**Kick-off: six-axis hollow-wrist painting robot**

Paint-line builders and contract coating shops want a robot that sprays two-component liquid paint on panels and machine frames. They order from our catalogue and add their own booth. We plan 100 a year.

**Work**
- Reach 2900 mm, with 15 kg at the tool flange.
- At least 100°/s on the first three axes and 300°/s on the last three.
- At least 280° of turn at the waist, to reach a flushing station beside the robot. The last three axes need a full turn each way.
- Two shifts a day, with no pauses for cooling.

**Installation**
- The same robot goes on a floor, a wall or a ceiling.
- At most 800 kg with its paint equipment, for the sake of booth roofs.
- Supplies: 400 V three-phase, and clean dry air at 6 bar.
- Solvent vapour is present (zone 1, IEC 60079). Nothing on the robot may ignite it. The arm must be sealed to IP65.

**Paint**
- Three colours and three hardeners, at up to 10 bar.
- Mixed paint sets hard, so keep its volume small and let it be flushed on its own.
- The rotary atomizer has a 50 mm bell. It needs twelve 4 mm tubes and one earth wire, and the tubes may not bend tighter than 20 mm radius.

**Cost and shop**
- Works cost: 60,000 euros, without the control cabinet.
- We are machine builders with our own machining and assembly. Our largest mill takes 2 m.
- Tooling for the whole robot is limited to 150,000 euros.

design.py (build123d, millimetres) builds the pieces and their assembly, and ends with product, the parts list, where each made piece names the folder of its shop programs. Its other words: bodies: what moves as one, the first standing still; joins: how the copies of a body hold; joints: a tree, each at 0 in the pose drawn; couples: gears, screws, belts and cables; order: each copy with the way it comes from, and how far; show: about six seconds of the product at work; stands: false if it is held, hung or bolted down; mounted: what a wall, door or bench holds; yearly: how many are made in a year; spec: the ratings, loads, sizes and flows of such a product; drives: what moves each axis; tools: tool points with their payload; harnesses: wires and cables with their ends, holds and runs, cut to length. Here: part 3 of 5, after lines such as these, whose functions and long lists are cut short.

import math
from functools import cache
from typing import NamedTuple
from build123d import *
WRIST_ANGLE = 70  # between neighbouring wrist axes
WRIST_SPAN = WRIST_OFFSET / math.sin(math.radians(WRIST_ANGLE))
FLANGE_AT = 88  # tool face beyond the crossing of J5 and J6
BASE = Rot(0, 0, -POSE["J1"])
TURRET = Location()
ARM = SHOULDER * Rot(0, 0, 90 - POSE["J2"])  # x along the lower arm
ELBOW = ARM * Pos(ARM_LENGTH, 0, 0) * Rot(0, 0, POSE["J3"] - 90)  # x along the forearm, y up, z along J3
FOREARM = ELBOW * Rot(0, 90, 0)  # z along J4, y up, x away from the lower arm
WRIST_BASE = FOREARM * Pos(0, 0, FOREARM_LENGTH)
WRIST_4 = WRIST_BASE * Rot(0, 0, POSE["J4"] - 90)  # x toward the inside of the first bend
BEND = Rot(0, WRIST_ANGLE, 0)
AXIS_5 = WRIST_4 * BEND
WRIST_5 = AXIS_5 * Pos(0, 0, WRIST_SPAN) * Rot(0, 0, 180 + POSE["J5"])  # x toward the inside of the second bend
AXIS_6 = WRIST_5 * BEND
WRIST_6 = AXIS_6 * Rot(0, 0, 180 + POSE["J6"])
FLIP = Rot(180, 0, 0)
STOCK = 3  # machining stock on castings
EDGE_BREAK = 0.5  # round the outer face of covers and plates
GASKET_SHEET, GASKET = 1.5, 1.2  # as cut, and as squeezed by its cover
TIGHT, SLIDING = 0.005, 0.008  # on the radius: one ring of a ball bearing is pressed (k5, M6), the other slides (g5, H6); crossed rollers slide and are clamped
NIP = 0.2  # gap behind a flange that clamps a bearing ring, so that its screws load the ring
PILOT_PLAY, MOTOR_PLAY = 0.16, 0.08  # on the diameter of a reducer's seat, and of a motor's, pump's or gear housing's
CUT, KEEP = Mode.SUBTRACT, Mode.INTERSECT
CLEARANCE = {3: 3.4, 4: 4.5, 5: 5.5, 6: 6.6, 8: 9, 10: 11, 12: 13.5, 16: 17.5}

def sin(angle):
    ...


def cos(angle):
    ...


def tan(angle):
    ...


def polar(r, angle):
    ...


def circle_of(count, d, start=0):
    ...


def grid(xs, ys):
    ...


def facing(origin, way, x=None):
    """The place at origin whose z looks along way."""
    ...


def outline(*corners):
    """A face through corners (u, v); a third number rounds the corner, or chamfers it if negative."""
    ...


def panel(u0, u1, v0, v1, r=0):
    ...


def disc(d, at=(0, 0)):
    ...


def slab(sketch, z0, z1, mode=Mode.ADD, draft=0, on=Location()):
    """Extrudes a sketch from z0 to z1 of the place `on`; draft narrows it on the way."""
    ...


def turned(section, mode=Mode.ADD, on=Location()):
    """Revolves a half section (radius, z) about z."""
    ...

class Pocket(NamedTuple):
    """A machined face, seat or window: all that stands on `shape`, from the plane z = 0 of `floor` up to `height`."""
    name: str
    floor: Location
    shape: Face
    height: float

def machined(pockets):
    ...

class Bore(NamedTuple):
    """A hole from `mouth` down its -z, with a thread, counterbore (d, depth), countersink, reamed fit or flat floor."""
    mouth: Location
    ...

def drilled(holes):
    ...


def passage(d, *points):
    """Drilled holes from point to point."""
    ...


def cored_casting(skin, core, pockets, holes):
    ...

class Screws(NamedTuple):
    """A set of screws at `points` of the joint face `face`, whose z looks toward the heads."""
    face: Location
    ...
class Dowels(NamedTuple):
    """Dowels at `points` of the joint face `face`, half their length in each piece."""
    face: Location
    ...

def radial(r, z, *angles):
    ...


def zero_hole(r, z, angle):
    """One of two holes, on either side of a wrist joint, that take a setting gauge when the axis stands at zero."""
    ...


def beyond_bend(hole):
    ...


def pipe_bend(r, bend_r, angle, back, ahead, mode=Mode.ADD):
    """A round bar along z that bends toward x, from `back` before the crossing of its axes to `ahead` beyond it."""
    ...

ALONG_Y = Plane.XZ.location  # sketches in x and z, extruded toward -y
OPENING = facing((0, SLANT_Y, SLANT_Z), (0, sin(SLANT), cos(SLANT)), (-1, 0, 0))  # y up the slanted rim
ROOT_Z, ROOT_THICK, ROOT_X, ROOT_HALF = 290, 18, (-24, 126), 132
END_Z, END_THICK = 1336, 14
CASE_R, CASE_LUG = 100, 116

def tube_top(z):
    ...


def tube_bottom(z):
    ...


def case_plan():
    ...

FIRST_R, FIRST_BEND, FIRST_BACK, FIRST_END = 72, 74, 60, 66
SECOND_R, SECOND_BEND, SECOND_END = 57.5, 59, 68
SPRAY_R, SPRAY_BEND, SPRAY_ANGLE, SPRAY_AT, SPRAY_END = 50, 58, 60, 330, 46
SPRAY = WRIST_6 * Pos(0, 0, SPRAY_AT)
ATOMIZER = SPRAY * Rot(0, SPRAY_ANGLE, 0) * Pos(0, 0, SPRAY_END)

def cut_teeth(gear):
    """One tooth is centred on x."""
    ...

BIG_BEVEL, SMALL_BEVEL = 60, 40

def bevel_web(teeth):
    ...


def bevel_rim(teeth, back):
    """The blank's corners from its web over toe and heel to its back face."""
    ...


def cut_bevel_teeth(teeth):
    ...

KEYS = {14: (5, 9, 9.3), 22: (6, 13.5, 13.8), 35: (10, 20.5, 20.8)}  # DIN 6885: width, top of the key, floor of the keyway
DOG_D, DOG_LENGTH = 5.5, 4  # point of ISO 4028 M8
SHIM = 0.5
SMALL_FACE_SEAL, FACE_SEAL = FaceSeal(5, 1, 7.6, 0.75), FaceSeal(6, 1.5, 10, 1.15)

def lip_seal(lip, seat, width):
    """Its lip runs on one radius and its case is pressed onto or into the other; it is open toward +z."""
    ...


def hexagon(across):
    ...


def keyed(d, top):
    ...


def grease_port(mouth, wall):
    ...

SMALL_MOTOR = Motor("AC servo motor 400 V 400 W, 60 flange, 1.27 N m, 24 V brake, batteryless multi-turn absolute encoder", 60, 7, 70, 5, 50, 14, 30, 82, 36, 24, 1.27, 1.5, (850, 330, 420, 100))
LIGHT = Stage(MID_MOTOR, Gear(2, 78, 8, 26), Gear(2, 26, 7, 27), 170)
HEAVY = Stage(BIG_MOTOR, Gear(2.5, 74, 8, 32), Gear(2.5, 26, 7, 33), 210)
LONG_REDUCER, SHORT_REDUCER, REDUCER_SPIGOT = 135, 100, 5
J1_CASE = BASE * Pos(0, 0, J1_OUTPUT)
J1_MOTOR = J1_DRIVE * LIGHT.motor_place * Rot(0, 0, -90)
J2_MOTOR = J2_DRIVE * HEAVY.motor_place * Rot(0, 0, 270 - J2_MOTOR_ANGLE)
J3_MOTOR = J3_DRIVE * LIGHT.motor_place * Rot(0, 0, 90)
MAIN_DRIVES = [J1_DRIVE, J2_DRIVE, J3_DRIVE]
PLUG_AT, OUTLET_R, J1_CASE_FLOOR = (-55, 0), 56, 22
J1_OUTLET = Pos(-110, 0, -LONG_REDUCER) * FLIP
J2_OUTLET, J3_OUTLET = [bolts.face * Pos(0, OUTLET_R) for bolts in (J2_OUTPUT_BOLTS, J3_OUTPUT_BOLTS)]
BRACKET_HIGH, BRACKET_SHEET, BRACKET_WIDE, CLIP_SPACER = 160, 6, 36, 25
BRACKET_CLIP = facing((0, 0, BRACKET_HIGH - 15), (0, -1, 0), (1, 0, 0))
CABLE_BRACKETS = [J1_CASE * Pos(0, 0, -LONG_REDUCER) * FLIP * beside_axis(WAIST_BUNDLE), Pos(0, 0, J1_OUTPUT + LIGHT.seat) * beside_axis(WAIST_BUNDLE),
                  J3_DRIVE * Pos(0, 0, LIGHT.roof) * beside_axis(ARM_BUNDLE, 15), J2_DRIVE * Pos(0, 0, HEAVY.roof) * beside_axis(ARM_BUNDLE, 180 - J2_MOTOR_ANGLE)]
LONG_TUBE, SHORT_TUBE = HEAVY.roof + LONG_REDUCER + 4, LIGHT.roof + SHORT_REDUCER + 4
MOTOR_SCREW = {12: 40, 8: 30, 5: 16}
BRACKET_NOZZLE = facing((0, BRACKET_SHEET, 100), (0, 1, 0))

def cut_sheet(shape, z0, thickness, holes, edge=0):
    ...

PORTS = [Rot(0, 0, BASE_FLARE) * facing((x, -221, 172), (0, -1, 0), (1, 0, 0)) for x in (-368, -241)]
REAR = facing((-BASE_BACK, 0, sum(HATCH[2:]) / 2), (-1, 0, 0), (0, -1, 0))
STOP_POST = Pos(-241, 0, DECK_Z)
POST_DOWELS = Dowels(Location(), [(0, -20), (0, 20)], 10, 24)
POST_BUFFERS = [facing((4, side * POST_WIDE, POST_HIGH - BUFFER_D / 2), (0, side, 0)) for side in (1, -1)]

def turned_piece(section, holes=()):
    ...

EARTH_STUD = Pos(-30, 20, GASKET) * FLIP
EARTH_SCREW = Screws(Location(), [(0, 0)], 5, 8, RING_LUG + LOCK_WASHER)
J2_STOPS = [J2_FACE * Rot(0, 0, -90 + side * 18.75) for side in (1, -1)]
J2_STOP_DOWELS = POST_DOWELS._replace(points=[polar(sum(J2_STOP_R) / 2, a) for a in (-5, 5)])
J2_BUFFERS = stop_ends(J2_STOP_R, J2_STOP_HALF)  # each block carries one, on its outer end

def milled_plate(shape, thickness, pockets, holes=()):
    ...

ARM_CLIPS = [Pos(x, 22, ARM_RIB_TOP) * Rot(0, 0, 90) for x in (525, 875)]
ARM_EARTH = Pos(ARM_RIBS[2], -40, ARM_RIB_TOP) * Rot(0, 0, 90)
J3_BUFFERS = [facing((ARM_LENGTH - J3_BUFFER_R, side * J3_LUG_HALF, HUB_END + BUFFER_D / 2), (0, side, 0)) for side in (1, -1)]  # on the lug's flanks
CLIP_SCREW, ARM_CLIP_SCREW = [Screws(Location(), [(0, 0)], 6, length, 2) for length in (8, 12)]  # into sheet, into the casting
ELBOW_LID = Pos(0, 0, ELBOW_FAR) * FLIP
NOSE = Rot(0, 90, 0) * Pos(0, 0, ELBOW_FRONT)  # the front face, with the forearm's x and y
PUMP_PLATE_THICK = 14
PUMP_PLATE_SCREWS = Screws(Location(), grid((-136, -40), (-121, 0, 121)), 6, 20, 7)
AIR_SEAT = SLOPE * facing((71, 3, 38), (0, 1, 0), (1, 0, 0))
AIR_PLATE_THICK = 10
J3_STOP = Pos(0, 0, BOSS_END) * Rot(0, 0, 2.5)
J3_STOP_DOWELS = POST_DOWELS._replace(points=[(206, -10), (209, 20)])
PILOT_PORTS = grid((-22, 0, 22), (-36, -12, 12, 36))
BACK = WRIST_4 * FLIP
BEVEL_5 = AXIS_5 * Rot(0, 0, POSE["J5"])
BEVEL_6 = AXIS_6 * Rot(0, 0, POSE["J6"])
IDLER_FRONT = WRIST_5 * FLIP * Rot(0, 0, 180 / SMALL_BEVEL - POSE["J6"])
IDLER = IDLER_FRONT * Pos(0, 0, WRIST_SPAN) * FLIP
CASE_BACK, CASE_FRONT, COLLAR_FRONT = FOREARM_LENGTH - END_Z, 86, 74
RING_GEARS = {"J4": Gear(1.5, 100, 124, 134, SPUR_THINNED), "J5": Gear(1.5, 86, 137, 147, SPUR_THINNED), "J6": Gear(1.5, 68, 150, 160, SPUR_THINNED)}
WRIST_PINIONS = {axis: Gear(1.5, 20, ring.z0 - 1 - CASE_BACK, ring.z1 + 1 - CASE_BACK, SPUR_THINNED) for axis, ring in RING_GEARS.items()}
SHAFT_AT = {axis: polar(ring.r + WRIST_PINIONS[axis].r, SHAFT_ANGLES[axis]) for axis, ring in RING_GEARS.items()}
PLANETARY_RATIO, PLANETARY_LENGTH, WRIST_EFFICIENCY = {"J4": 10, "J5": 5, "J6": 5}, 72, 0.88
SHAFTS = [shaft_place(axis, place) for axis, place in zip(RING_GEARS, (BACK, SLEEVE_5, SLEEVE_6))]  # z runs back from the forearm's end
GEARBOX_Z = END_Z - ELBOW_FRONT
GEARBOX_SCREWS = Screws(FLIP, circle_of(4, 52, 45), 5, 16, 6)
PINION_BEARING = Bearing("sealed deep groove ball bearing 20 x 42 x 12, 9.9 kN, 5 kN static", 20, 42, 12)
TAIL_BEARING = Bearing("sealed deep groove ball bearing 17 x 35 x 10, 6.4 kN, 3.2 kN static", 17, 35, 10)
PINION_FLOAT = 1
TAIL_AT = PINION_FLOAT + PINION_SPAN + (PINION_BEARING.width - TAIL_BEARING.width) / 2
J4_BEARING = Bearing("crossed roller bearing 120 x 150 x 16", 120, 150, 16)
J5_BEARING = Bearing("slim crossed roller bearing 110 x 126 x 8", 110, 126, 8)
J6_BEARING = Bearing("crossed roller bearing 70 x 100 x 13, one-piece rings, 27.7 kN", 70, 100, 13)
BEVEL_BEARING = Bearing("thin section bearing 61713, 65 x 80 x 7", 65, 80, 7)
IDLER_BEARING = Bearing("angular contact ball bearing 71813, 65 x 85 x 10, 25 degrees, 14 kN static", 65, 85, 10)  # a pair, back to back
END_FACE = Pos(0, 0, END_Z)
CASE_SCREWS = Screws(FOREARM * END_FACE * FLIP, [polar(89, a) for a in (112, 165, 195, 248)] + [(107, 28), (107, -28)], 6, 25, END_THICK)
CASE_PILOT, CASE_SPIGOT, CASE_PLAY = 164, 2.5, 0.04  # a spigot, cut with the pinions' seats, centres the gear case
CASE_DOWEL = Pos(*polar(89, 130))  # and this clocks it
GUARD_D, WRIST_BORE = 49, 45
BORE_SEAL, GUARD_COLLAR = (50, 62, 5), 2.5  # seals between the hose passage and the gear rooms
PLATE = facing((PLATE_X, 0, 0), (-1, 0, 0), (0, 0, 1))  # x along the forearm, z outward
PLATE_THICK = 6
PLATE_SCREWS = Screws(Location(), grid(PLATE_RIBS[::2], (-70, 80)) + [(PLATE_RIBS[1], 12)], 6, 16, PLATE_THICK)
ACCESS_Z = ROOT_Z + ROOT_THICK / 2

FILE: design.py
PLANETARY_HOLES = GEARBOX_SCREWS.tapped() + SMALL_MOTOR.screws(MOTOR_SCREW[5]).tapped(Pos(0, 0, -PLANETARY_LENGTH))


def make_planetary_case():
    with BuildPart() as case:
        slab(panel(-30, 30, -30, 30, 3), PLANETARY_LENGTH - 20, PLANETARY_LENGTH)
        slab(disc(59), 0, PLANETARY_LENGTH)
        slab(disc(40), -3, 0)
        turned(outline((0, -3), (7.05, -3), (7.05, 18), (23, 18), (23, 44.2), (14.05, 44.2), (14.05, 54), (25, 54), (25, PLANETARY_LENGTH), (0, PLANETARY_LENGTH)), CUT)
        drilled(PLANETARY_HOLES)
    return case.part


def make_planetary_output():
    with BuildPart() as carrier:
        turned(outline((0, -35), (7, -35, -0.5), (7, 18.2), (22, 18.2), (22, 36), (0, 36)))
        slab(keyed(14, KEYS[14][1]), -33, -8)
    return carrier.part


def make_planetary_sun():
    with BuildPart() as sun:
        turned(outline((0, 36.2), (22.95, 36.2), (22.95, 44), (14, 44), (14, 66), (0, 66)))
        slab(keyed(14, KEYS[14][2]), 41, 66, CUT)
    return sun.part


# The shafts reverse without play: each tube is bonded to its pinion and its hub with anaerobic retaining compound (2 MPa at the peak of 24 N m) and
# then pinned, and a set screw with thread lock clamps the hub on the gearbox's key.
DRIVE_TUBE_D, DRIVE_TUBE_WALL, CROSS_PIN, PIN_FROM_END = 22, 2.5, 6, 15
HUB_LENGTH, HUB_SOCKET = 62, 30
HUB_Z = GEARBOX_Z - 5 - HUB_LENGTH
TUBE_START = TAIL_AT + TAIL_BEARING.width
DRIVE_TUBE_LENGTH = HUB_Z + HUB_SOCKET - TUBE_START


def cross_hole(z, d):
    return Bore(facing((0, d / 2, z), (0, 1, 0)), CROSS_PIN, d, through=True, reamed=True)


DRIVE_TUBE_HOLES = [cross_hole(z, DRIVE_TUBE_D) for z in (PIN_FROM_END, DRIVE_TUBE_LENGTH - PIN_FROM_END)]
DRIVE_HUB_SECTION = outline((11.05, 0, -0.5), (15, 0, -0.5), (15, HUB_LENGTH, -1), (7.015, HUB_LENGTH, -2.5), (7.015, HUB_SOCKET), (11.05, HUB_SOCKET))  # 14 F7; the cone leads shaft and key in
KEY_TOP = facing((KEYS[14][1], 0, END_Z - ACCESS_Z - HUB_Z), (1, 0, 0))
DRIVE_HUB_HOLES = [cross_hole(HUB_SOCKET - PIN_FROM_END, 30), Bore(KEY_TOP * Pos(0, 0, 6), 6, 9, 9, True)]
WRIST_PINION_HOLES = [cross_hole(TUBE_START + PIN_FROM_END, 17)]


def make_drive_tube():
    return turned_piece(panel(DRIVE_TUBE_D / 2 - DRIVE_TUBE_WALL, DRIVE_TUBE_D / 2, 0, DRIVE_TUBE_LENGTH), DRIVE_TUBE_HOLES)


def make_drive_hub():
    with BuildPart() as hub:
        turned(DRIVE_HUB_SECTION)
        slab(keyed(14, KEYS[14][2]), HUB_SOCKET, HUB_LENGTH, CUT)
        drilled(DRIVE_HUB_HOLES)
    return hub.part


PINION_JOURNAL, TAIL_JOURNAL = PINION_BEARING.bore + 0.012, TAIL_BEARING.bore + 0.012  # m5
JOURNAL_END = PINION_FLOAT + PINION_BEARING.width


def wrist_pinion_section(axis):
    gear, front, tail, waist = WRIST_PINIONS[axis], PINION_JOURNAL / 2, TAIL_JOURNAL / 2, PINION_BEARING.bore / 2 - 0.2
    return outline((0, gear.z0), (gear.tip, gear.z0), (gear.tip, gear.z1), (12, gear.z1, 1), (12, PINION_FLOAT), (front, PINION_FLOAT), (front, JOURNAL_END),
                   (waist, JOURNAL_END + 1), (waist, TAIL_AT), (tail, TAIL_AT), (tail, TUBE_START), (8.4, TUBE_START + 1),
                   (8.4, TUBE_START + 26, -1), (0, TUBE_START + 26))


def make_wrist_pinion(axis):
    with BuildPart() as pinion:
        turned(wrist_pinion_section(axis))
        drilled(WRIST_PINION_HOLES)
        cut_teeth(WRIST_PINIONS[axis])
    return pinion.part


# ---------------------------------------------------------------- wrist
CASE = FOREARM * END_FACE
CASE_LENGTH, GEAR_ROOM = CASE_BACK - CASE_FRONT, 43

GEAR_CASE_SECTION = outline((69.5, CASE_SPIGOT + 0.5), (CASE_PILOT / 2, CASE_SPIGOT + 0.5), (CASE_PILOT / 2, 0, -0.5), (138, 0), (101.5, CASE_LENGTH),
                            (J4_BEARING.outside / 2 + SLIDING, CASE_LENGTH, -0.5),
                            (J4_BEARING.outside / 2 + SLIDING, CASE_LENGTH - 18), (69.5, CASE_LENGTH - 18))
COLLAR_SCREWS = Screws(CASE * Pos(0, 0, CASE_LENGTH) * FLIP, circle_of(6, 177, 30), 5, 50, 43)
CASE_PLUG, CASE_OUTLET = facing((CASE_LUG, 0, 14), (1, 0, 0)), facing((20, -100.6, 35), (0, -1, 0))  # grease


def gear_room():
    with BuildSketch() as room:
        Circle(RING_GEARS["J4"].tip + 2.5)
        with Locations(*SHAFT_AT.values()):
            Circle(WRIST_PINIONS["J4"].tip + 1)
    return room.face()


GEAR_CASE_POCKETS = [Pocket("gear room", Pos(0, 0, GEAR_ROOM) * FLIP, FLIP * gear_room(), GEAR_ROOM)]
GEAR_CASE_HOLES = (CASE_SCREWS.tapped(CASE) + COLLAR_SCREWS.clear(CASE, CASE_LENGTH - COLLAR_SCREWS.grip)
                   + [Bore(CASE_DOWEL * FLIP, 6, 12, reamed=True), grease_port(CASE_PLUG, 34), grease_port(CASE_OUTLET, 26)])


def make_gear_case():
    with BuildPart() as case:
        slab(case_plan(), 0, CASE_LENGTH)
        turned(GEAR_CASE_SECTION, KEEP)
        machined(GEAR_CASE_POCKETS)
        drilled(GEAR_CASE_HOLES)
    return case.part


J4_SEAL, J5_SEAL, J6_SEAL = (150, 166, 8), (115, 124, 5), (80, 92, 5)
COLLAR_SECTION = outline((J4_SEAL[1] / 2, COLLAR_FRONT, -0.5), (95, COLLAR_FRONT, -1.5), (95, CASE_FRONT - NIP), (74.92, CASE_FRONT - NIP), (74.92, 88, -0.3), (69.5, 88), (69.5, 84),
                         (76, 84), (76, COLLAR_FRONT + J4_SEAL[2]), (J4_SEAL[1] / 2, COLLAR_FRONT + J4_SEAL[2]))
COLLAR_HOLES = COLLAR_SCREWS.tapped(WRIST_BASE * FLIP, CASE_FRONT - COLLAR_FRONT) + [zero_hole(95, 80, 0)]

HOUSING_SCREWS = Screws(BACK * Pos(0, 0, FIRST_BACK), circle_of(8, 136, 22.5), 4, 20, 12)
RING_SCREWS = {"J4": Screws(Pos(0, 0, 108), circle_of(8, 106), 5, 20, 11), "J5": Screws(Pos(0, 0, 120), circle_of(8, 77), 4, 16, 9),
               "J6": Screws(Pos(0, 0, 151), circle_of(8, 57.5), 3, 12, 5.5)}
RING_DOWELS = Dowels(RING_SCREWS["J6"].face, circle_of(2, 57.5, 22.5), 4, 12)
HUB_PILOT = 128
J4_HUB_SECTION = outline((53 + SLIDING, 57, -0.5), (HUB_PILOT / 2 - 0.03, 57, -0.5), (HUB_PILOT / 2 - 0.03, FIRST_BACK), (78, FIRST_BACK, -2), (78, 72, -1), (J4_SEAL[0] / 2, 72), (J4_SEAL[0] / 2, 83.4, -0.8),
                         (66.5, 83.4), (66.5, 88), (60 - SLIDING, 88), (60 - SLIDING, 108, -0.6), (47, 108, -0.5), (47, 66), (50.5, 66), (50.5, 65), (53 + SLIDING, 65))
J4_HUB_HOLES = HOUSING_SCREWS.clear(BACK, 16) + RING_SCREWS["J4"].tapped() + [zero_hole(78, 66.5, -90)]
RING_SECTIONS = {
    "J4": outline((60.01, 104, -0.5), (66.5, 104), (66.5, 124, 1), (76.5, 124), (76.5, 134), (58 + SLIDING, 134, -0.5), (58 + SLIDING, 126 - SHIM), (55.5, 126 - SHIM), (55.5, 125),
                  (47, 125), (47, 108 + NIP), (60.01, 108 + NIP)),
    "J5": outline((43, 116, -0.3), (46.3, 116, -0.3), (46.3, 126), (50 + TIGHT, 126, -0.5), (50 + TIGHT, 134), (52.5, 134), (52.5, 137), (66, 137), (66, 147),
                  (42.5 - TIGHT, 147, -0.5), (42.5 - TIGHT, 137), (39.5, 137), (39.5, 136), (33.5, 136), (33.5, 120), (43, 120)),
    "J6": outline((32.51, 147 + SHIM, -0.3), (35.5, 147 + SHIM), (35.5, 150), (52.5, 150), (52.5, 160), (BORE_SEAL[0] / 2, 160), (BORE_SEAL[0] / 2, 168.5, -0.8),
                  (WRIST_BORE / 2, 168.5, -0.5), (WRIST_BORE / 2, 151), (32.51, 151))}
RING_HOLES = {axis: RING_SCREWS[axis].clear(sunk=sunk) for axis, sunk in zip(RING_SCREWS, (7, 8, 3.5))}
RING_HOLES["J6"] += RING_DOWELS.holes(Pos(0, 0, -9), through=9)


def make_collar():
    return turned_piece(COLLAR_SECTION, COLLAR_HOLES)


def make_j4_hub():
    return turned_piece(J4_HUB_SECTION, J4_HUB_HOLES)


def make_ring_gear(axis):
    with BuildPart() as gear:
        turned(RING_SECTIONS[axis])
        drilled(RING_HOLES[axis])
        cut_teeth(RING_GEARS[axis])
    return gear.part


BIG_WEB, SMALL_WEB = bevel_web(BIG_BEVEL), bevel_web(SMALL_BEVEL)
J5_HUB_END, IDLER_JOINT, SEAL_FLOOR = 67, 53.5, 33
BEVEL_SCREWS = Screws(BEVEL_5 * Pos(0, 0, J5_HUB_END + NIP) * FLIP, circle_of(8, 96, 22.5), 4, 25, 17 + NIP)
IDLER_SCREWS = Screws(IDLER * Pos(0, 0, IDLER_JOINT) * FLIP, circle_of(6, 54), 4, 25, 16)
IDLER_DOWELS = Dowels(IDLER_SCREWS.face, circle_of(2, 54, 30), 4, 12)
FLANGE_SCREWS = Screws(BEVEL_6 * Pos(0, 0, 69), circle_of(8, 58), 4, 16, 9)
FLANGE_DOWELS = Dowels(FLANGE_SCREWS.face, circle_of(2, 58, 22.5), 4, 12)
TOOL_SCREWS = Screws(WRIST_6 * Pos(0, 0, FLANGE_AT), circle_of(8, 86, 22.5), 5, 20, 10)  # tool face: 8 x M5 on 86, pilot 70 H7, dowel 5
TOOL_DOWEL = Pos(43, 0, FLANGE_AT)


def small_bevel_section(shoulder_r, shoulder, seat_r, end, *steps):
    """The bore under its teeth is hardened with them and ground: a bend liner's seal runs there."""
    end_r = steps[-1][0] if steps else seat_r
    return outline((WRIST_BORE / 2, SEAL_FLOOR, -0.3), (BORE_SEAL[1] / 2, SEAL_FLOOR), (BORE_SEAL[1] / 2, SMALL_WEB, -0.5), *bevel_rim(SMALL_BEVEL, 37), (shoulder_r, 37),
                   (shoulder_r, shoulder), (seat_r, shoulder), *steps, (end_r, end, -0.5), (WRIST_BORE / 2, end, -0.3))


class Bevel(NamedTuple):
    teeth: int
    section: Face
    holes: list


FAR_HALF, JOURNAL_R = round(WRIST_SPAN - IDLER_JOINT, 2), IDLER_BEARING.bore / 2
BEVEL_SEAT_R, IDLER_SEAT_R = BEVEL_BEARING.outside / 2 + SLIDING, IDLER_BEARING.outside / 2 + SLIDING
BEVELS = {
    "J5 sleeve": Bevel(BIG_BEVEL, outline((BEVEL_SEAT_R, BIG_WEB, -0.3), *bevel_rim(BIG_BEVEL, 48), (47.5, 48, 1), (47.5, 57), (45 + TIGHT, 57), (45 + TIGHT, 66, -0.6),
                                          (42.99, 66), (42.99, 120, -0.6), (33.5, 120, -0.5), (33.5, 48), (37.5, 48), (37.5, 47), (BEVEL_SEAT_R, 47)), RING_SCREWS["J5"].tapped()),
    "J5 bevel": Bevel(BIG_BEVEL, outline((IDLER_SEAT_R, BIG_WEB, -0.3), *bevel_rim(BIG_BEVEL, 47), (58, 47), (58, 48 - SHIM), (55 - SLIDING, 48 - SHIM), (55 - SLIDING, J5_HUB_END, -0.6),
                                         (IDLER_SEAT_R, J5_HUB_END, -0.3), (IDLER_SEAT_R, 57 - SHIM), (39.5, 57 - SHIM), (39.5, 50), (IDLER_SEAT_R, 50)), BEVEL_SCREWS.clear(BEVEL_5, 50 - BIG_WEB)),
    "J6 sleeve": Bevel(SMALL_BEVEL, small_bevel_section(35, 40 - SHIM, JOURNAL_R + TIGHT, 151, (JOURNAL_R + TIGHT, 48), (JOURNAL_R - SLIDING, 48)),
                       RING_SCREWS["J6"].tapped() + RING_DOWELS.holes()),
    "Rear idler": Bevel(SMALL_BEVEL, small_bevel_section(36, 40, JOURNAL_R + TIGHT, IDLER_JOINT),
                        IDLER_SCREWS.clear(IDLER, IDLER_JOINT - IDLER_SCREWS.grip - SEAL_FLOOR) + IDLER_DOWELS.holes(IDLER, above=True)),
    "Front idler": Bevel(SMALL_BEVEL, small_bevel_section(36, FAR_HALF + IDLER_JOINT - J5_HUB_END, JOURNAL_R + TIGHT, FAR_HALF),
                         IDLER_SCREWS.tapped(IDLER_FRONT) + IDLER_DOWELS.holes(IDLER_FRONT)),
    "J6 bevel": Bevel(SMALL_BEVEL, small_bevel_section(38.5, 53 - SHIM, J6_BEARING.bore / 2 - SLIDING, 69), FLANGE_SCREWS.tapped(BEVEL_6) + FLANGE_DOWELS.holes(BEVEL_6))}


def make_bevel_gear(name):
    with BuildPart() as gear:
        turned(BEVELS[name].section)
        drilled(BEVELS[name].holes)
        cut_bevel_teeth(BEVELS[name].teeth)
    return gear.part


# The J5 bearing's outer ring is clamped by a ring nut, as the second housing overhangs it, and the J6 bearing's by a bolted flange. Each carries its lip seal.
NUT_THREAD, NUT_RELIEF, NUT_END = (134, 1, 56, FIRST_END), (55.5, 58), 69  # diameter, pitch, from, to
J5_SEAL_AT, TRACK_END, J6_SEAL_AT = 58, 64, 71
J5_RETAINER_SECTION = outline((60, 56), (NUT_THREAD[0] / 2, 56, -0.7), (NUT_THREAD[0] / 2, FIRST_END), (66, FIRST_END + 1), (66, NUT_END), (J5_SEAL[1] / 2, NUT_END, -0.8),
                              (J5_SEAL[1] / 2, J5_SEAL_AT), (60, J5_SEAL_AT))
J5_RETAINER_POCKETS = [Pocket("spanner slot", Pos(0, 0, NUT_END - 2.5) * Rot(0, 0, 60 * k), panel(57, 72, -4, 4, 3), 2.5) for k in range(6)]
SEAL_TRACK_SECTION = outline((55.01, 56, -0.3), (J5_SEAL[0] / 2, 56, -0.5), (J5_SEAL[0] / 2, TRACK_END, -0.5), (55.01, TRACK_END, -0.3))
J6_RETAINER_END = J6_SEAL_AT + J6_SEAL[2]
J6_RETAINER_SECTION = outline((44.5, 66), (49.96, 66, -0.3), (49.96, SECOND_END + NIP), (SECOND_R, SECOND_END + NIP), (SECOND_R, J6_RETAINER_END, -0.3),
                              (J6_SEAL[1] / 2, J6_RETAINER_END, -0.5), (J6_SEAL[1] / 2, J6_SEAL_AT), (44.5, J6_SEAL_AT))
J6_RETAINER_SCREWS = Screws(AXIS_6 * Pos(0, 0, SECOND_END), circle_of(12, 107, 15), 3, 12, 4.7)
J6_RETAINER_HOLES = J6_RETAINER_SCREWS.clear(AXIS_6, J6_RETAINER_END - SECOND_END - J6_RETAINER_SCREWS.grip)
FLANGE_SECTION = outline((35.01, 66, -0.3), (J6_SEAL[0] / 2, 66, -1), (J6_SEAL[0] / 2, 77), (53, 77, -0.5), (53, FLANGE_AT, -0.5), (35, FLANGE_AT, -0.5), (35, 84),
                         (WRIST_BORE / 2, 84, 1), (WRIST_BORE / 2, 69 + NIP, 1), (35.01, 69 + NIP))
FLANGE_HOLES = (FLANGE_SCREWS.clear(WRIST_6, 6) + FLANGE_DOWELS.holes(WRIST_6, above=True) + TOOL_SCREWS.tapped(WRIST_6, 11)
                + [Bore(TOOL_DOWEL, 5, 11, through=True, reamed=True), zero_hole(53, 82.5, 90)])
GUARD_AT = CASE_BACK + BORE_SEAL[2]
GUARD_SECTION = outline((WRIST_BORE / 2, 0, -0.5), (30.5, 0), (30.5, GUARD_COLLAR), (GUARD_D / 2 + 0.08, GUARD_COLLAR), (GUARD_D / 2 + 0.08, 13, -0.4), (WRIST_BORE / 2, 13, 1.2))
LINER_D, LINER_SEAL_AT, LINER_LEG = 58, 27.5, SEAL_FLOOR - 0.4
LINER_END = outline((0, 23.5), (BORE_SEAL[1] / 2 - 0.2, 23.5), (BORE_SEAL[1] / 2 - 0.2, LINER_SEAL_AT, -0.3), (BORE_SEAL[0] / 2, LINER_SEAL_AT),
                    (BORE_SEAL[0] / 2, LINER_LEG, -0.4), (0, LINER_LEG))


def make_j5_retainer():
    with BuildPart() as nut:
        turned(J5_RETAINER_SECTION)
        machined(J5_RETAINER_POCKETS)
    return nut.part


def make_j5_seal_track():
    return turned_piece(SEAL_TRACK_SECTION)


def make_j6_retainer():
    return turned_piece(J6_RETAINER_SECTION, J6_RETAINER_HOLES)


def make_tool_flange():
    return turned_piece(FLANGE_SECTION, FLANGE_HOLES)


def make_guard_tube():
    return turned_piece(GUARD_SECTION)


def make_bend_liner():
    """It leads the hose passage from one small bevel to its mate. Its collars lie in their bores, whose angle keeps it from turning."""
    with BuildPart() as liner:
        for leg in (FLIP, BEND):
            turned(LINER_END, on=leg)
        for d, leg, mode in ((LINER_D, LINER_SEAL_AT - 0.5, Mode.ADD), (WRIST_BORE, LINER_LEG + 0.2, CUT)):
            revolve(Pos(0, 0, -leg) * disc(d), Axis((leg / tan(WRIST_ANGLE / 2), 0, -leg), (0, 1, 0)), WRIST_ANGLE, mode=mode)
    return liner.part


def make_liner_seal():
    """At its free size: the liner stretches it, and the bevel's bore presses its lip in."""
    return lip_seal(BORE_SEAL[1] / 2 + 0.3, BORE_SEAL[0] / 2 - 0.55, BORE_SEAL[2])


def bend_ports(r, bend_r, side):
    """Grease inlet and outlet in the middle of a housing's bend, on its far side"""
    middle = Pos(bend_r, 0, -bend_r * tan(WRIST_ANGLE / 2)) * Rot(0, WRIST_ANGLE / 2, 0) * Pos(-bend_r, 0)
    return [middle * mouth for mouth in radial(r, 0, side * 70, side * 120)]


FIRST_PORTS, SECOND_PORTS = bend_ports(FIRST_R, FIRST_BEND, 1), bend_ports(SECOND_R, SECOND_BEND, -1)
SECOND_BACK, GEAR_PILOT = WRIST_SPAN - TRACK_END, J5_HUB_END + NIP - TRACK_END
FIRST_POCKETS = [Pocket("J4 face", FLIP * Pos(0, 0, FIRST_BACK), disc(170), STOCK + 1),
                 Pocket("hub pilot", FLIP * Pos(0, 0, 56), disc(HUB_PILOT), 4),
                 Pocket("J4 gear room", FLIP * Pos(0, 0, 33), disc(124), 23),
                 Pocket("J5 face", BEND * Pos(0, 0, FIRST_END), disc(170), STOCK + 1),
                 Pocket("J5 gear room", BEND * Pos(0, 0, 33), disc(123), FIRST_END - 33)]
FIRST_SEAT = [(61.5, 48), (J5_BEARING.outside / 2 + SLIDING, 48), (J5_BEARING.outside / 2 + SLIDING, NUT_RELIEF[0], -0.4), (67.2, NUT_RELIEF[0]), (67.2, NUT_RELIEF[1]),
              (NUT_THREAD[0] / 2, NUT_RELIEF[1]), (NUT_THREAD[0] / 2, FIRST_END)]
FIRST_HOLES = HOUSING_SCREWS.tapped(WRIST_4) + [beyond_bend(zero_hole(FIRST_R, 52, 90))] + [grease_port(mouth, 15) for mouth in FIRST_PORTS]
SECOND_POCKETS = [Pocket("J5 face", FLIP * Pos(0, 0, SECOND_BACK), disc(150), STOCK + 1),
                  Pocket("gear pilot", FLIP * Pos(0, 0, SECOND_BACK - GEAR_PILOT), disc(110.03), GEAR_PILOT),
                  Pocket("idler room", FLIP * Pos(0, 0, 20), disc(85), SECOND_BACK - GEAR_PILOT - 20),
                  Pocket("J6 face", BEND * Pos(0, 0, SECOND_END), disc(150), STOCK + 1),
                  Pocket("bearing seat", BEND * Pos(0, 0, 53), disc(J6_BEARING.outside + 2 * SLIDING), SECOND_END - 53),
                  Pocket("J6 gear room", BEND * Pos(0, 0, 20), disc(89), 33)]
SECOND_HOLES = BEVEL_SCREWS.tapped(WRIST_5) + J6_RETAINER_SCREWS.tapped(WRIST_5) + [zero_hole(SECOND_R, -35, -90), beyond_bend(zero_hole(SECOND_R, 62, -90))]
SECOND_HOLES += [grease_port(mouth, 19) for mouth in SECOND_PORTS]


@cache
def first_housing_skin():
    with BuildPart() as skin:
        pipe_bend(FIRST_R, FIRST_BEND, WRIST_ANGLE, FIRST_BACK + STOCK, FIRST_END + STOCK)
    return skin.part


@cache
def first_housing_core():
    with BuildPart() as core:
        pipe_bend(58, FIRST_BEND, WRIST_ANGLE, FIRST_BACK + 35, FIRST_END + 35)
    return core.part


@cache
def second_housing_skin():
    with BuildPart() as skin:
        pipe_bend(SECOND_R, SECOND_BEND, WRIST_ANGLE, SECOND_BACK + STOCK, SECOND_END + STOCK)
    return skin.part


@cache
def second_housing_core():
    with BuildPart() as core:
        pipe_bend(39.5, SECOND_BEND, WRIST_ANGLE, SECOND_BACK + 35, SECOND_END + 35)
    return core.part


def make_first_housing():
    with BuildPart() as housing:
        add(cored_casting(first_housing_skin(), first_housing_core(), FIRST_POCKETS, FIRST_HOLES))
        turned(outline(*FIRST_SEAT, (0, FIRST_END), (0, FIRST_SEAT[0][1])), CUT, BEND)
    return housing.part


def make_second_housing():
    return cored_casting(second_housing_skin(), second_housing_core(), SECOND_POCKETS, SECOND_HOLES)


# ---------------------------------------------------------------- applicator
SOCKET_FLOOR, SOCKET_END, SOCKET_BORE, SOCKET_CREST = 104, 162, 96, 126
SOCKET_SECTION = outline((27, 85, -0.5), (34.98, 85, -0.5), (34.98, FLANGE_AT), (55, FLANGE_AT), (65, 110, 30), (65, 139, 30), (53, SOCKET_END), (SOCKET_BORE / 2, SOCKET_END, -1),
                         (SOCKET_BORE / 2, SOCKET_FLOOR), (34, SOCKET_FLOOR, 2), (27, 92, 2))
SOCKET_SET_ANGLES, SPIGOT_D = (0, 120, 240), SOCKET_BORE - 0.06
SOCKET_HOLES = (TOOL_SCREWS.clear(WRIST_6, 6) + [Bore(TOOL_DOWEL * FLIP, 5, 16, through=True, reamed=True)]
                + [Bore(p, 8, 17.5, 17.5, True) for p in radial(65, SOCKET_CREST, *SOCKET_SET_ANGLES)])
SPRAY_BACK = SPRAY_AT - SOCKET_FLOOR
SPRAY_FACE = SPRAY.inverse() * ATOMIZER
ATOMIZER_SCREWS = Screws(Location(), circle_of(4, 76, 45), 4, 20, 11)
APPLICATOR_POCKETS = [Pocket("foot", FLIP * Pos(0, 0, SPRAY_BACK), disc(130), STOCK + 1),
                      Pocket("spigot", FLIP * Pos(0, 0, SPRAY_AT - SOCKET_END - 0.5), disc(142) - disc(SPIGOT_D), SOCKET_END - SOCKET_FLOOR + 0.5),
                      Pocket("key slot", Pos(0, 0, 7 - SPRAY_BACK) * FLIP, panel(32, 53, -2.53, 2.53, 2), 7),  # the tool dowel clocks the elbow here
                      Pocket("atomizer face", SPRAY_FACE, disc(130), STOCK + 1),
                      Pocket("atomizer pilot", SPRAY_FACE * Pos(0, 0, -4), disc(66), 4)]
APPLICATOR_HOLES = (ATOMIZER_SCREWS.tapped(SPRAY_FACE.inverse())
                    + [Bore(p, DOG_D + 0.1, DOG_LENGTH + 0.5) for p in radial(SPIGOT_D / 2, SOCKET_CREST - SPRAY_AT, *SOCKET_SET_ANGLES)])
PORT_CIRCLE, ROTARY_LENGTH = 46, 16
PORT_ANGLES = {"trigger air": 30, "dump": 60, "bearing air": 90, "turbine air 1": 120, "turbine air 2": 150, "shaping air 1": 180, "shaping air 2": 210,
               "shaping air 3": 240, "brake air": 270, "dump air": 300, "speed signal": 330}
ATOMIZER_BACK = Pos(0, 0, -3) * FLIP
ATOMIZER_PORTS = {"paint": ATOMIZER_BACK} | {name: Rot(0, 0, angle) * Pos(PORT_CIRCLE / 2, 0) * ATOMIZER_BACK for name, angle in PORT_ANGLES.items()}
ATOMIZER_EARTH = Pos(PORT_CIRCLE / 2, 0) * ATOMIZER_BACK
ATOMIZER_HOLES = [Bore(port, 5, 6, 5) for port in ATOMIZER_PORTS.values()] + EARTH_SCREW.tapped(ATOMIZER_EARTH.inverse())
SPINDLE_LOCK = Bore(*radial(47, 90, -90), 4, 12, through=True)  # a pin holds the spindle here while the bell is screwed on
SHROUD_THREAD = (90, 1.5, 0, 16)
SHROUD_SECTION = outline((45, 0), (51, 0, -0.5), (45, 118, 110), (37.4, 138, -0.3), (35.6, 138), (35.6, 121), (38.2, 121), (38.2, 100), (42, 20), (45, 20))
# Shaping air fills the room between the ring and the turbine's stepped nose. 300 Nl/min leave the 30 jets at 210 m/s, 1.5 outside the bell's rim.
NOSE_STEPS = [(32, 138), (23, 151.5)]  # radius, end
NOSE_SEALS = [(60, 2, 132), (42, 2, 149)]  # O-ring and its place
JETS, JET_D, JET_CIRCLE, JET_WALL = 30, 1, 53, (146, 152)
AIR_RING_SECTION = outline((32.05, 116, -1), (38, 116, -0.5), (38, 121), (35.5, 121), (35.5, 142), (32, JET_WALL[1], 1), (23.05, JET_WALL[1]), (23.05, JET_WALL[0], -0.8),
                           (29.5, JET_WALL[0]), (32.05, 140))
AIR_RING_HOLES = [Bore(Pos(*p, JET_WALL[1]), JET_D, JET_WALL[1] - JET_WALL[0], through=True) for p in circle_of(JETS, JET_CIRCLE)]
BELL_TAPER, BELL_THREAD = [(7, 127), (6.1, 136)], (12, 1, 136, 144)  # the 1:5 taper centres the cup, and the thread draws it on
BELL_SECTION = outline(*BELL_TAPER[::-1], (11, 127, -0.5), (11, 146), (25, 157), (25, 159), (24.7, 159), (10, 149.5), (9, 152), (0, 152), (0, 147), (4, 149), (8.5, 149),
                       (8.5, 147), (6, 145), (6, 136))
DISTRIBUTOR_HOLES = [Bore(Rot(0, 0, 30 * k) * facing((9.8, 0, 150.3), (sin(55), 0, cos(55))), 1.2, 3.5, through=True) for k in range(12)]


@cache
def applicator_skin():
    with BuildPart() as skin:
        pipe_bend(SPRAY_R, SPRAY_BEND, SPRAY_ANGLE, SPRAY_BACK + STOCK, SPRAY_END + STOCK)
    return skin.part


@cache
def applicator_core():
    with BuildPart() as core:
        pipe_bend(30.5, SPRAY_BEND, SPRAY_ANGLE, 60, SPRAY_END + 35)
        turned(outline((0, -SPRAY_BACK - 40), (40, -SPRAY_BACK - 40), (40, -58), (30, -36), (0, -36)))
    return core.part


def make_applicator_socket():
    return turned_piece(SOCKET_SECTION, SOCKET_HOLES)


def make_applicator_elbow():
    return cored_casting(applicator_skin(), applicator_core(), APPLICATOR_POCKETS, APPLICATOR_HOLES)


def make_atomizer_body():
    nose = [corner for (r, end), (_, _, z), start in zip(NOSE_STEPS, NOSE_SEALS, (116, NOSE_STEPS[0][1]))
            for corner in ((r, start), (r, z - 1.3), (r - 1.55, z - 1.3), (r - 1.55, z + 1.3), (r, z + 1.3), (r, end, -0.4))]
    with BuildPart() as body:
        turned(outline((0, -3), (32.97, -3), (32.97, 0), (45, 0), (45, 16, -1), (34, 16), (34, 116), *nose, (19.5, NOSE_STEPS[1][1]), (13, 144), (13, 124),
                       (7.05, 124), (7.05, 60), (20, 60), (20, 48), (2, 48), (2, 145), (0, 145)))  # the feed tube stands still inside the spindle
        passage(2.5, (0, 0, 3), (0, 0, 145))
        ways = {"dump": [(0, 36)], "turbine air": [(17, 48)], "shaping air": [(26.5, 36), (26.5, NOSE_STEPS[0][1])]}  # the dump branches off just before the trigger valve
        for name, angle in PORT_ANGLES.items():
            passage(3, *[(*polar(r, angle), z) for r, z in [(PORT_CIRCLE / 2, 3), *ways.get(name.rstrip(" 123"), [])]])
        passage(8, (-12, 0, -3), (-12, 0, 48))  # the exhaust leaves backward through the wrist
        drilled([*ATOMIZER_SCREWS.clear(sunk=5), *ATOMIZER_HOLES, SPINDLE_LOCK._replace(depth=41)])
    return body.part


def make_rotary_fitting():
    """Its collet turns with the tube on a ball bearing; both halves are drawn as one"""
    with BuildPart() as fitting:
        turned(outline((1.4, -4), (2.5, -4, -0.4), (2.5, 0), (4, 0), (4, 9), (3.4, 9), (3.4, 10), (4, 10), (4, ROTARY_LENGTH, -0.5), (2.1, ROTARY_LENGTH), (2.1, 4), (1.4, 4)))
        slab(hexagon(8.5) - disc(7), 0, 6)
    return fitting.part


def make_atomizer_spindle():
    with BuildPart() as spindle:
        turned(outline((2.5, 48.2), (19.5, 48.2), (19.5, 59.8), (7, 59.8), *BELL_TAPER, (6, BELL_THREAD[2]), (6, BELL_THREAD[3], -0.6), (2.5, BELL_THREAD[3])))
        for socket in radial(7, SPINDLE_LOCK.mouth.position.Z, 90, -90):
            slab(disc(SPINDLE_LOCK.d), -2.5, 0, CUT, on=socket)
    return spindle.part


def make_shroud():
    return turned_piece(SHROUD_SECTION, [SPINDLE_LOCK])


def make_shaping_air_ring():
    return turned_piece(AIR_RING_SECTION, AIR_RING_HOLES)


def make_bell_cup():
    """The paint strikes the distributor in its middle and spreads onto the cone through a ring of holes."""
    return turned_piece(BELL_SECTION, DISTRIBUTOR_HOLES)


# ---------------------------------------------------------------- paint equipment
PUMP_AT = [(-92, 62), (-92, -62)]
PUMP_PLATE_SHAPE = panel(-149, -27, -ROOT_HALF, ROOT_HALF, 6)
PUMPS = [ELBOW * NOSE * Pos(*at, PUMP_PLATE_THICK) for at in PUMP_AT]
PUMP_MOTORS = [ELBOW * NOSE * Pos(*at) * Rot(0, 0, math.copysign(90, at[1])) * FLIP for at in PUMP_AT]
PUMP_MOTOR_LENGTH = 150
PUMP_SOCKETS = [facing((38, 0, z), (1, 0, 0), (0, 0, 1)) for z in (116, 140)]  # power, encoder
CHANNEL_SPAN, CHANNEL_WALL, CHANNEL_HALF = 88, 8, 46
CHANNEL_SECTION = [(-42, 0), (50, 0), (50, CHANNEL_SPAN), (-42, CHANNEL_SPAN), (-42, CHANNEL_SPAN - CHANNEL_WALL), (42, CHANNEL_SPAN - CHANNEL_WALL), (42, CHANNEL_WALL), (-42, CHANNEL_WALL)]
CHANNEL_SCREWS = Screws(Location(), grid((-31, 20), (-36, 36)), 6, 20, CHANNEL_WALL)
CHANNEL_DOWELS = Dowels(Location(), grid((-5,), (-36, 36)), 6, 16)  # in a hole and a slot, they line the pump up with its motor
PUMP_SCREWS = Screws(Pos(0, 0, CHANNEL_SPAN), grid((-25, 25), (-24, 24)), 6, 110, 103)
PUMP_PLATE_POCKETS = [Pocket("gearbox pilot", Pos(*at, -0.5), disc(40 + MOTOR_PLAY), PUMP_PLATE_THICK + 0.5) for at in PUMP_AT]
PUMP_PLATE_HOLES = ([hole for motor in PUMP_MOTORS for hole in GEARBOX_SCREWS.clear(motor.inverse() * ELBOW * NOSE, 8)] + PUMP_PLATE_SCREWS.clear(sunk=7)
                    + [hole for pump in PUMPS for hole in CHANNEL_SCREWS.tapped(pump.inverse() * ELBOW * NOSE, PUMP_PLATE_THICK)]
                    + [hole for pump in PUMPS for hole in CHANNEL_DOWELS.holes(pump.inverse() * ELBOW * NOSE)])
PUMP_BRACKET_POCKETS = [Pocket("pump pilot", Pos(0, 0, CHANNEL_SPAN - CHANNEL_WALL - 1), disc(46 + MOTOR_PLAY), CHANNEL_WALL + 1),
                        Pocket("gap between the ears", Pos(0, 0, CHANNEL_WALL + 1) * FLIP, panel(-60, -26, -26, 26, 8), CHANNEL_WALL + 1),
                        Pocket("dowel slot", Pos(*CHANNEL_DOWELS.points[1], CHANNEL_WALL + 1) * FLIP, SlotOverall(8, CHANNEL_DOWELS.d + 0.04, 90), CHANNEL_WALL + 1)]
PUMP_BRACKET_HOLES = ([Bore(Pos(*p) * FLIP, d, CHANNEL_WALL, through=True) for d, p in [(24, (0, 0))] + [(CLEARANCE[6], p) for p in CHANNEL_SCREWS.points]]
                      + [Bore(place, 12, CHANNEL_WALL, through=True) for place in CHANNEL_SCREWS.places(CHANNEL_SPAN)]  # for the foot screws' driver
                      + CHANNEL_DOWELS.holes(above=True, through=CHANNEL_WALL)[:1] + PUMP_SCREWS.tapped(through=CHANNEL_WALL))
PUMP_PORTS = [Pos(-56, y, 138) for y in (-24, 18)]  # inlet, outlet
BYPASS_PILOT = facing((30, 14, CHANNEL_SPAN + 122), (0, 1, 0), (1, 0, 0))


def make_pump_plate():
    return milled_plate(PUMP_PLATE_SHAPE, PUMP_PLATE_THICK, PUMP_PLATE_POCKETS, PUMP_PLATE_HOLES)


def make_pump_bracket():
    with BuildPart() as bracket:
        slab(outline(*CHANNEL_SECTION), -CHANNEL_HALF, CHANNEL_HALF, on=ALONG_Y)
        machined(PUMP_BRACKET_POCKETS)
        drilled(PUMP_BRACKET_HOLES)
    return bracket.part


def make_pump_motor():
    with BuildPart() as motor:
        turned(outline((0, -3), (20, -3), (20, 0), (29.5, 0), (29.5, PUMP_MOTOR_LENGTH, 3), (0, PUMP_MOTOR_LENGTH)))
        slab(panel(-30, 30, -30, 30, 8), 45, 128)
        for socket in PUMP_SOCKETS:
            slab(panel(-7, 7, -6, 6), -12, 0, on=socket)
        turned(outline((0, -3), (7.05, -3), (7.05, 20), (18, 20), (18, 120), (0, 120)), CUT)
        drilled(GEARBOX_SCREWS.tapped())
    return motor.part


def make_pump_motor_shaft():
    with BuildPart() as shaft:
        turned(outline((0, -52), (7, -52, -0.5), (7, 20.2), (17.5, 20.2), (17.5, 119.8), (0, 119.8)))
        slab(keyed(14, KEYS[14][1]), -50, -30)
    return shaft.part


def make_pump_coupling():
    with BuildPart() as coupling:
        turned(outline((0, 16), (22, 16, -1), (22, 36), (20, 36), (20, 50), (22, 50), (22, 70, -1), (0, 70)))
        slab(keyed(14, KEYS[14][2]), 16, 38, CUT)
        slab(keyed(14, KEYS[14][2]), 48, 70, CUT)
    return coupling.part


def make_pump_body():
    with BuildPart() as pump:
        slab(disc(46), CHANNEL_SPAN - 4, CHANNEL_SPAN)
        for z0, z1, half in ((0, 40, 36), (40, 62, 34), (62, PUMP_SCREWS.grip, 36)):  # drive plate, gear plate, end plate
            slab(panel(-half, half, 2 - half, half - 2, 5), CHANNEL_SPAN + z0, CHANNEL_SPAN + z1)
        slab(disc(40), CHANNEL_SPAN + PUMP_SCREWS.grip, CHANNEL_SPAN + 140)  # bypass valve
        slab(panel(-12, 5, -5, 5, 2), -19, -9, on=BYPASS_PILOT)
        slab(disc(9) - disc(4.2), -9, 0, on=BYPASS_PILOT)
        slab(panel(-68, -30, -34, 30, 3), CHANNEL_SPAN + 6, 122)
        for port in PUMP_PORTS:
            slab(hexagon(14) - disc(6), -16, 0, on=port)
        turned(outline((0, 80), (7.05, 80), (7.05, 130), (15, 130), (15, 148), (0, 148)), CUT)
        drilled(PUMP_SCREWS.clear())
    return pump.part


def make_pump_shaft():
    with BuildPart() as shaft:
        turned(outline((0, 48), (7, 48, -0.5), (7, 130.1), (14.9, 130.1), (14.9, 147.9), (0, 147.9)))
        slab(keyed(14, KEYS[14][1]), 50, 68)
    return shaft.part


DECK = FOREARM * PLATE * Pos(0, 0, PLATE_THICK)  # the outer face of the process plate
PROCESS_SHAPE = outline(*[(z, tube_bottom(z) - 3, 5) for z in (335, 1044)], *[(z, tube_top(z) - 8, 5) for z in (1044, 335)])
CHANGERS = [Pos(770, 64), Pos(750, -42)]  # where each stack meets its regulator
CHANGER_SCREWS = Screws(Location(), [(-188, 0), (-8, -11), (-8, 11)], 5, 45, 40)
REGULATOR_SCREWS = Screws(Location(), [(14, -22), (70, 22)], 5, 45, 40)
COLOUR_VALVES = [-162 + 32 * k for k in range(5)]
HOSE_WAY = Vector(-0.62, 0.68, 0.39).normalized()
PAINT_INLETS = [facing(Vector(x, 10, 24) + HOSE_WAY * 30, HOSE_WAY) for x in COLOUR_VALVES]
PILOT_INLETS = [facing(Vector(x, 0, 56) + HOSE_WAY * 24, HOSE_WAY) for x in COLOUR_VALVES]

REGULATOR_OUTLET = facing((102, 0, 24), (1, 0, 0))
TRANSFER_PORT, TRANSFER_HALF, TRANSFER_SEAL = 12, 14, 9  # a tube with an O-ring at each end plugs each changer into its regulator
TRANSFER_SIDE = [(5.95, TRANSFER_SEAL - 1), (4.8, TRANSFER_SEAL - 1), (4.8, TRANSFER_SEAL + 1), (5.95, TRANSFER_SEAL + 1), (5.95, TRANSFER_HALF, -0.6), (3, TRANSFER_HALF)]
TRANSFER_SECTION = outline(*TRANSFER_SIDE, *[(r, -z, *edge) for r, z, *edge in TRANSFER_SIDE[::-1]])
TRANSFER = facing((0, 0, 24), (1, 0, 0))
MIXER, MIXER_SIZE = Pos(1010, 14), (56, 64, 32)
MIXER_SHAPE = panel(-MIXER_SIZE[0] / 2, MIXER_SIZE[0] / 2, -MIXER_SIZE[1] / 2, MIXER_SIZE[1] / 2, 3)
MIXER_SCREWS = Screws(Location(), [(12, -24), (12, 24)], 5, 30, 25)
MIXER_INLETS = [facing((-28, y, 16), (-1, 0, 0)) for y in (9.5, -9.5)]
MIXER_OUTLET = facing((28, 0, 16), (1, 0, 0))
MIXER_FLUSH = facing((-8, -MIXER_SIZE[1] / 2, 16), (0, -1, 0), (-1, 0, 0))
MIXER_LENGTH, CHECK_VALVE_LENGTH = 190, 40
FLUSH_PORTS = radial(22, 13, 0) + radial(22, 31, 0)  # solvent, pilot air
# Each valve and the mixer bottom on a flat floor with an O-ring round the bore, so that no paint reaches a thread or stands in a pocket.
# The flush valve sits at the start of the cross bore in which hardener and resin meet
MIXER_BORE, VALVE_FLOOR, MIXER_FLOOR = 5, 12, 18
MIXER_HOLES = (MIXER_SCREWS.clear(sunk=7) + [Bore(MIXER_OUTLET, 20, MIXER_FLOOR, 15, pitch=1.5, flat=True)]
               + [Bore(p, 10, VALVE_FLOOR, 10, pitch=1, flat=True) for p in [*MIXER_INLETS, MIXER_FLUSH]]
               + [Bore(p, MIXER_BORE, abs(p.position.X - MIXER_FLUSH.position.X) + 0.5) for p in [*MIXER_INLETS, MIXER_OUTLET]]
               + [Bore(MIXER_FLUSH, MIXER_BORE, MIXER_INLETS[0].position.Y - MIXER_FLUSH.position.Y + 0.5)])
WRIST_BUNDLE = 17
HOSE_CLIP = Pos(392, 84) * FLIP  # on the plate's back
PROCESS_HOLES = PLATE_SCREWS.clear() + [hole for screws, places in ((CHANGER_SCREWS, CHANGERS), (REGULATOR_SCREWS, CHANGERS), (MIXER_SCREWS, [MIXER]))
                                        for place in places for hole in screws.tapped((Pos(0, 0, PLATE_THICK) * place).inverse(), PLATE_THICK)]
PROCESS_HOLES += CLIP_SCREW.tapped(HOSE_CLIP.inverse(), PLATE_THICK)


def make_process_plate():
    """Hoses pass both its faces, so both rims are broken."""
    with BuildPart() as plate:
        slab(PROCESS_SHAPE, 0, PLATE_THICK)
        chamfer(plate.faces().filter_by(Axis.Z).edges(), EDGE_BREAK)
        drilled(PROCESS_HOLES)
    return plate.part


def make_colour_changer():
    with BuildPart() as stack:
        slab(panel(-196, 0, -16, 16, 2), 0, 40)
        for x, paint, pilot in zip(COLOUR_VALVES, PAINT_INLETS, PILOT_INLETS):
            slab(Pos(x, 0) * hexagon(24), 40, 48)
            slab(disc(22, (x, 0)), 48, 66)
            slab(disc(13), -30, 0, on=paint)
            slab(disc(8), -24, 0, on=pilot)
            slab(disc(6), -30, 0, CUT, on=paint)
            passage(5, (x, 12, 24), (x, 0, 24))
        slab(disc(6), COLOUR_VALVES[0] - 4, 0, CUT, on=TRANSFER)
        slab(disc(TRANSFER_PORT), -TRANSFER_HALF, 0, CUT, on=TRANSFER)
        drilled(CHANGER_SCREWS.clear())
    return stack.part


def make_regulator():
    with BuildPart() as regulator:
        slab(panel(6, 80, -30, 30, 4), 0, 40)
        slab(panel(0, 6, -14, 14), 8, 38)
        turned(outline((0, 40), (27, 40), (27, 58, -4), (0, 58)), on=Pos(42, 0))
        slab(Pos(42, 0) * hexagon(6), 52, 58, CUT)  # setting screw
        slab(hexagon(14) - disc(6), -22, 0, on=REGULATOR_OUTLET)
        slab(disc(6), 0, 80, CUT, on=TRANSFER)
        slab(disc(TRANSFER_PORT), 0, TRANSFER_HALF + 0.5, CUT, on=TRANSFER)
        drilled(REGULATOR_SCREWS.clear())
    return regulator.part


def make_transfer_tube():
    return turned_piece(TRANSFER_SECTION)


def make_mixer_block():
    return cut_sheet(MIXER_SHAPE, 0, MIXER_SIZE[2], MIXER_HOLES)


def port_stub(d, pitch, thread, floor, seal):
    """Corners of a threaded stub, from its bore over the O-ring's recess and a plain nose to just above the block."""
    nose = (d - pitch) / 2 - 0.1
    return [(seal.bore / 2, seal.depth - floor), (seal.recess / 2, seal.depth - floor), (seal.recess / 2, -floor), (nose, -floor), (nose, -thread), (d / 2, -thread, -0.4), (d / 2, 0.5)]


VALVE_STUB, MIXER_STUB = port_stub(10, 1, 8, VALVE_FLOOR, SMALL_FACE_SEAL), port_stub(20, 1.5, 12, MIXER_FLOOR, FACE_SEAL)


def make_flush_valve():
    with BuildPart() as valve:
        turned(outline(*VALVE_STUB, (9, 0.5), (9, 22), (11, 22), (11, 40, -1), (0, 40), (0, 16), (MIXER_BORE / 2, 16)))
        slab(hexagon(13), 40, 46)
        for port, tube in zip(FLUSH_PORTS, (6, 4)):
            slab(disc(tube + 5), -16, 0, on=port)
            slab(disc(tube), -10, 0, CUT, on=port)
        slab(disc(4), -22, 0, CUT, on=FLUSH_PORTS[0])
    return valve.part


def make_check_valve():
    with BuildPart() as valve:
        turned(outline(*VALVE_STUB, (6.4, 0.5), (6.4, CHECK_VALVE_LENGTH, -1), (MIXER_BORE / 2, CHECK_VALVE_LENGTH)))
        slab(hexagon(13) - disc(10), 22, 32)
    return valve.part


def make_static_mixer():
    with BuildPart() as mixer:
        turned(outline(*MIXER_STUB, (11.5, 0.5), (11.5, 22), (5.5, 34), (5.5, MIXER_LENGTH - 30), (9, MIXER_LENGTH - 30), (9, MIXER_LENGTH, -2), (3, MIXER_LENGTH)))
        slab(hexagon(24) - disc(20), 8, 20)
    return mixer.part


# ---------------------------------------------------------------- where the small parts sit
HERE = Location()
REAR_FACE, COVER_FACE, NOSE_FACE, LID_FACE, AIR_FACE = BASE * REAR, TURRET * OPENING, ELBOW * NOSE, ELBOW * ELBOW_LID, ELBOW * AIR_SEAT * Pos(0, 0, GASKET)
PORT_FACES = [BASE * port for port in PORTS]
STAGES = [LIGHT, HEAVY, LIGHT]
PINIONS = [drive * stage.pinion_place for drive, stage in zip(MAIN_DRIVES, STAGES)]
ROTORS = [pinion * Pos(0, 0, stage.seat) for pinion, stage in zip(PINIONS, STAGES)]
TUBE_SEALS = [drive * Pos(0, 0, 0.5 - length) for drive, length in zip(MAIN_DRIVES, (LONG_REDUCER, LONG_REDUCER, SHORT_REDUCER))]
MOTOR_SEALS = [motor * Pos(0, 0, -4) for motor in (J1_MOTOR, J2_MOTOR, J3_MOTOR)]  # in the 2 mm under each pilot
GREASE_PLUGS = [drive * Pos(*PLUG_AT, top) for drive, top in zip(MAIN_DRIVES, (LIGHT.seat, HEAVY.roof, LIGHT.roof))] + [CASE * CASE_PLUG]
SUNK_PLUGS = [J1_CASE * J1_OUTLET, J2_OUTLET, J3_OUTLET, CASE * CASE_OUTLET, *[WRIST_4 * port for port in FIRST_PORTS], *[WRIST_5 * port for port in SECOND_PORTS]]
CABLE_TUBES = [drive * Pos(0, 0, top) for drive, top in zip(MAIN_DRIVES, (HEAVY.roof, HEAVY.roof, LIGHT.roof))]
TUBE_MOUTHS = [tube * mouth for tube, length in zip(CABLE_TUBES, (LONG_TUBE, LONG_TUBE, SHORT_TUBE)) for mouth in (HERE, Pos(0, 0, -length) * FLIP)]
POST, ELBOW_STOP = BASE * STOP_POST, ELBOW * J3_STOP
LONG_BUFFERS = [POST * seat for seat in POST_BUFFERS] + [stop * seat for stop, seat in zip(J2_STOPS, J2_BUFFERS)]
SHORT_BUFFERS = [ARM * seat for seat in J3_BUFFERS]
STOP_DOWELS = POST_DOWELS.seats(POST) + J2_STOP_DOWELS.seats(*J2_STOPS) + J3_STOP_DOWELS.seats(ELBOW_STOP)
HARNESS_CLIPS = [bracket * BRACKET_CLIP * Pos(0, 0, CLIP_SPACER) for bracket in CABLE_BRACKETS] + [ARM * clip for clip in ARM_CLIPS]
EARTH_POINTS = [REAR_FACE * EARTH_STUD, ARM * ARM_EARTH, ATOMIZER * ATOMIZER_EARTH]
PILOT_FITTINGS = [AIR_FACE * Pos(x, y, AIR_PLATE_THICK) for x, y in PILOT_PORTS]
PURGE_NOZZLES = [bracket * BRACKET_NOZZLE for bracket in CABLE_BRACKETS[1:3]]
STACKS = [DECK * changer for changer in CHANGERS]
MIXER_VALVES = [DECK * MIXER * port for port in [*MIXER_INLETS, MIXER_FLUSH]]
FOREARM_CLIP = FOREARM * PLATE * HOSE_CLIP
ROTARY_FITTINGS = [ATOMIZER * port for port in ATOMIZER_PORTS.values()]
PINION_SEATS = [shaft * Pos(0, 0, PINION_FLOAT) for shaft in SHAFTS]
TAIL_SEATS = [shaft * Pos(0, 0, TAIL_AT) for shaft in SHAFTS]
BEVEL_SEAT, IDLER_SEATS = BACK * Pos(0, 0, 40), [AXIS_5 * Pos(0, 0, z) for z in (40, J5_HUB_END - IDLER_BEARING.width)]
J4_SEAT, J5_SEAT, J6_SEAT = BACK * Pos(0, 0, 88), AXIS_5 * Pos(0, 0, 48), AXIS_6 * Pos(0, 0, 53)
FRONT_SEAT, REAR_SEAT, SLEEVE_SEAT = BACK * Pos(0, 0, 57), BACK * Pos(0, 0, 126), BACK * Pos(0, 0, 137)
TUBE_PINS = [shaft * facing((0, -DRIVE_TUBE_D / 2, TUBE_START + PIN_FROM_END), (0, 1, 0)) for shaft in SHAFTS]
HUB_PINS = [shaft * facing((0, -15, HUB_Z + HUB_SOCKET - PIN_FROM_END), (0, 1, 0)) for shaft in SHAFTS]
UNDER = Pos(0, 0, -SHIM)
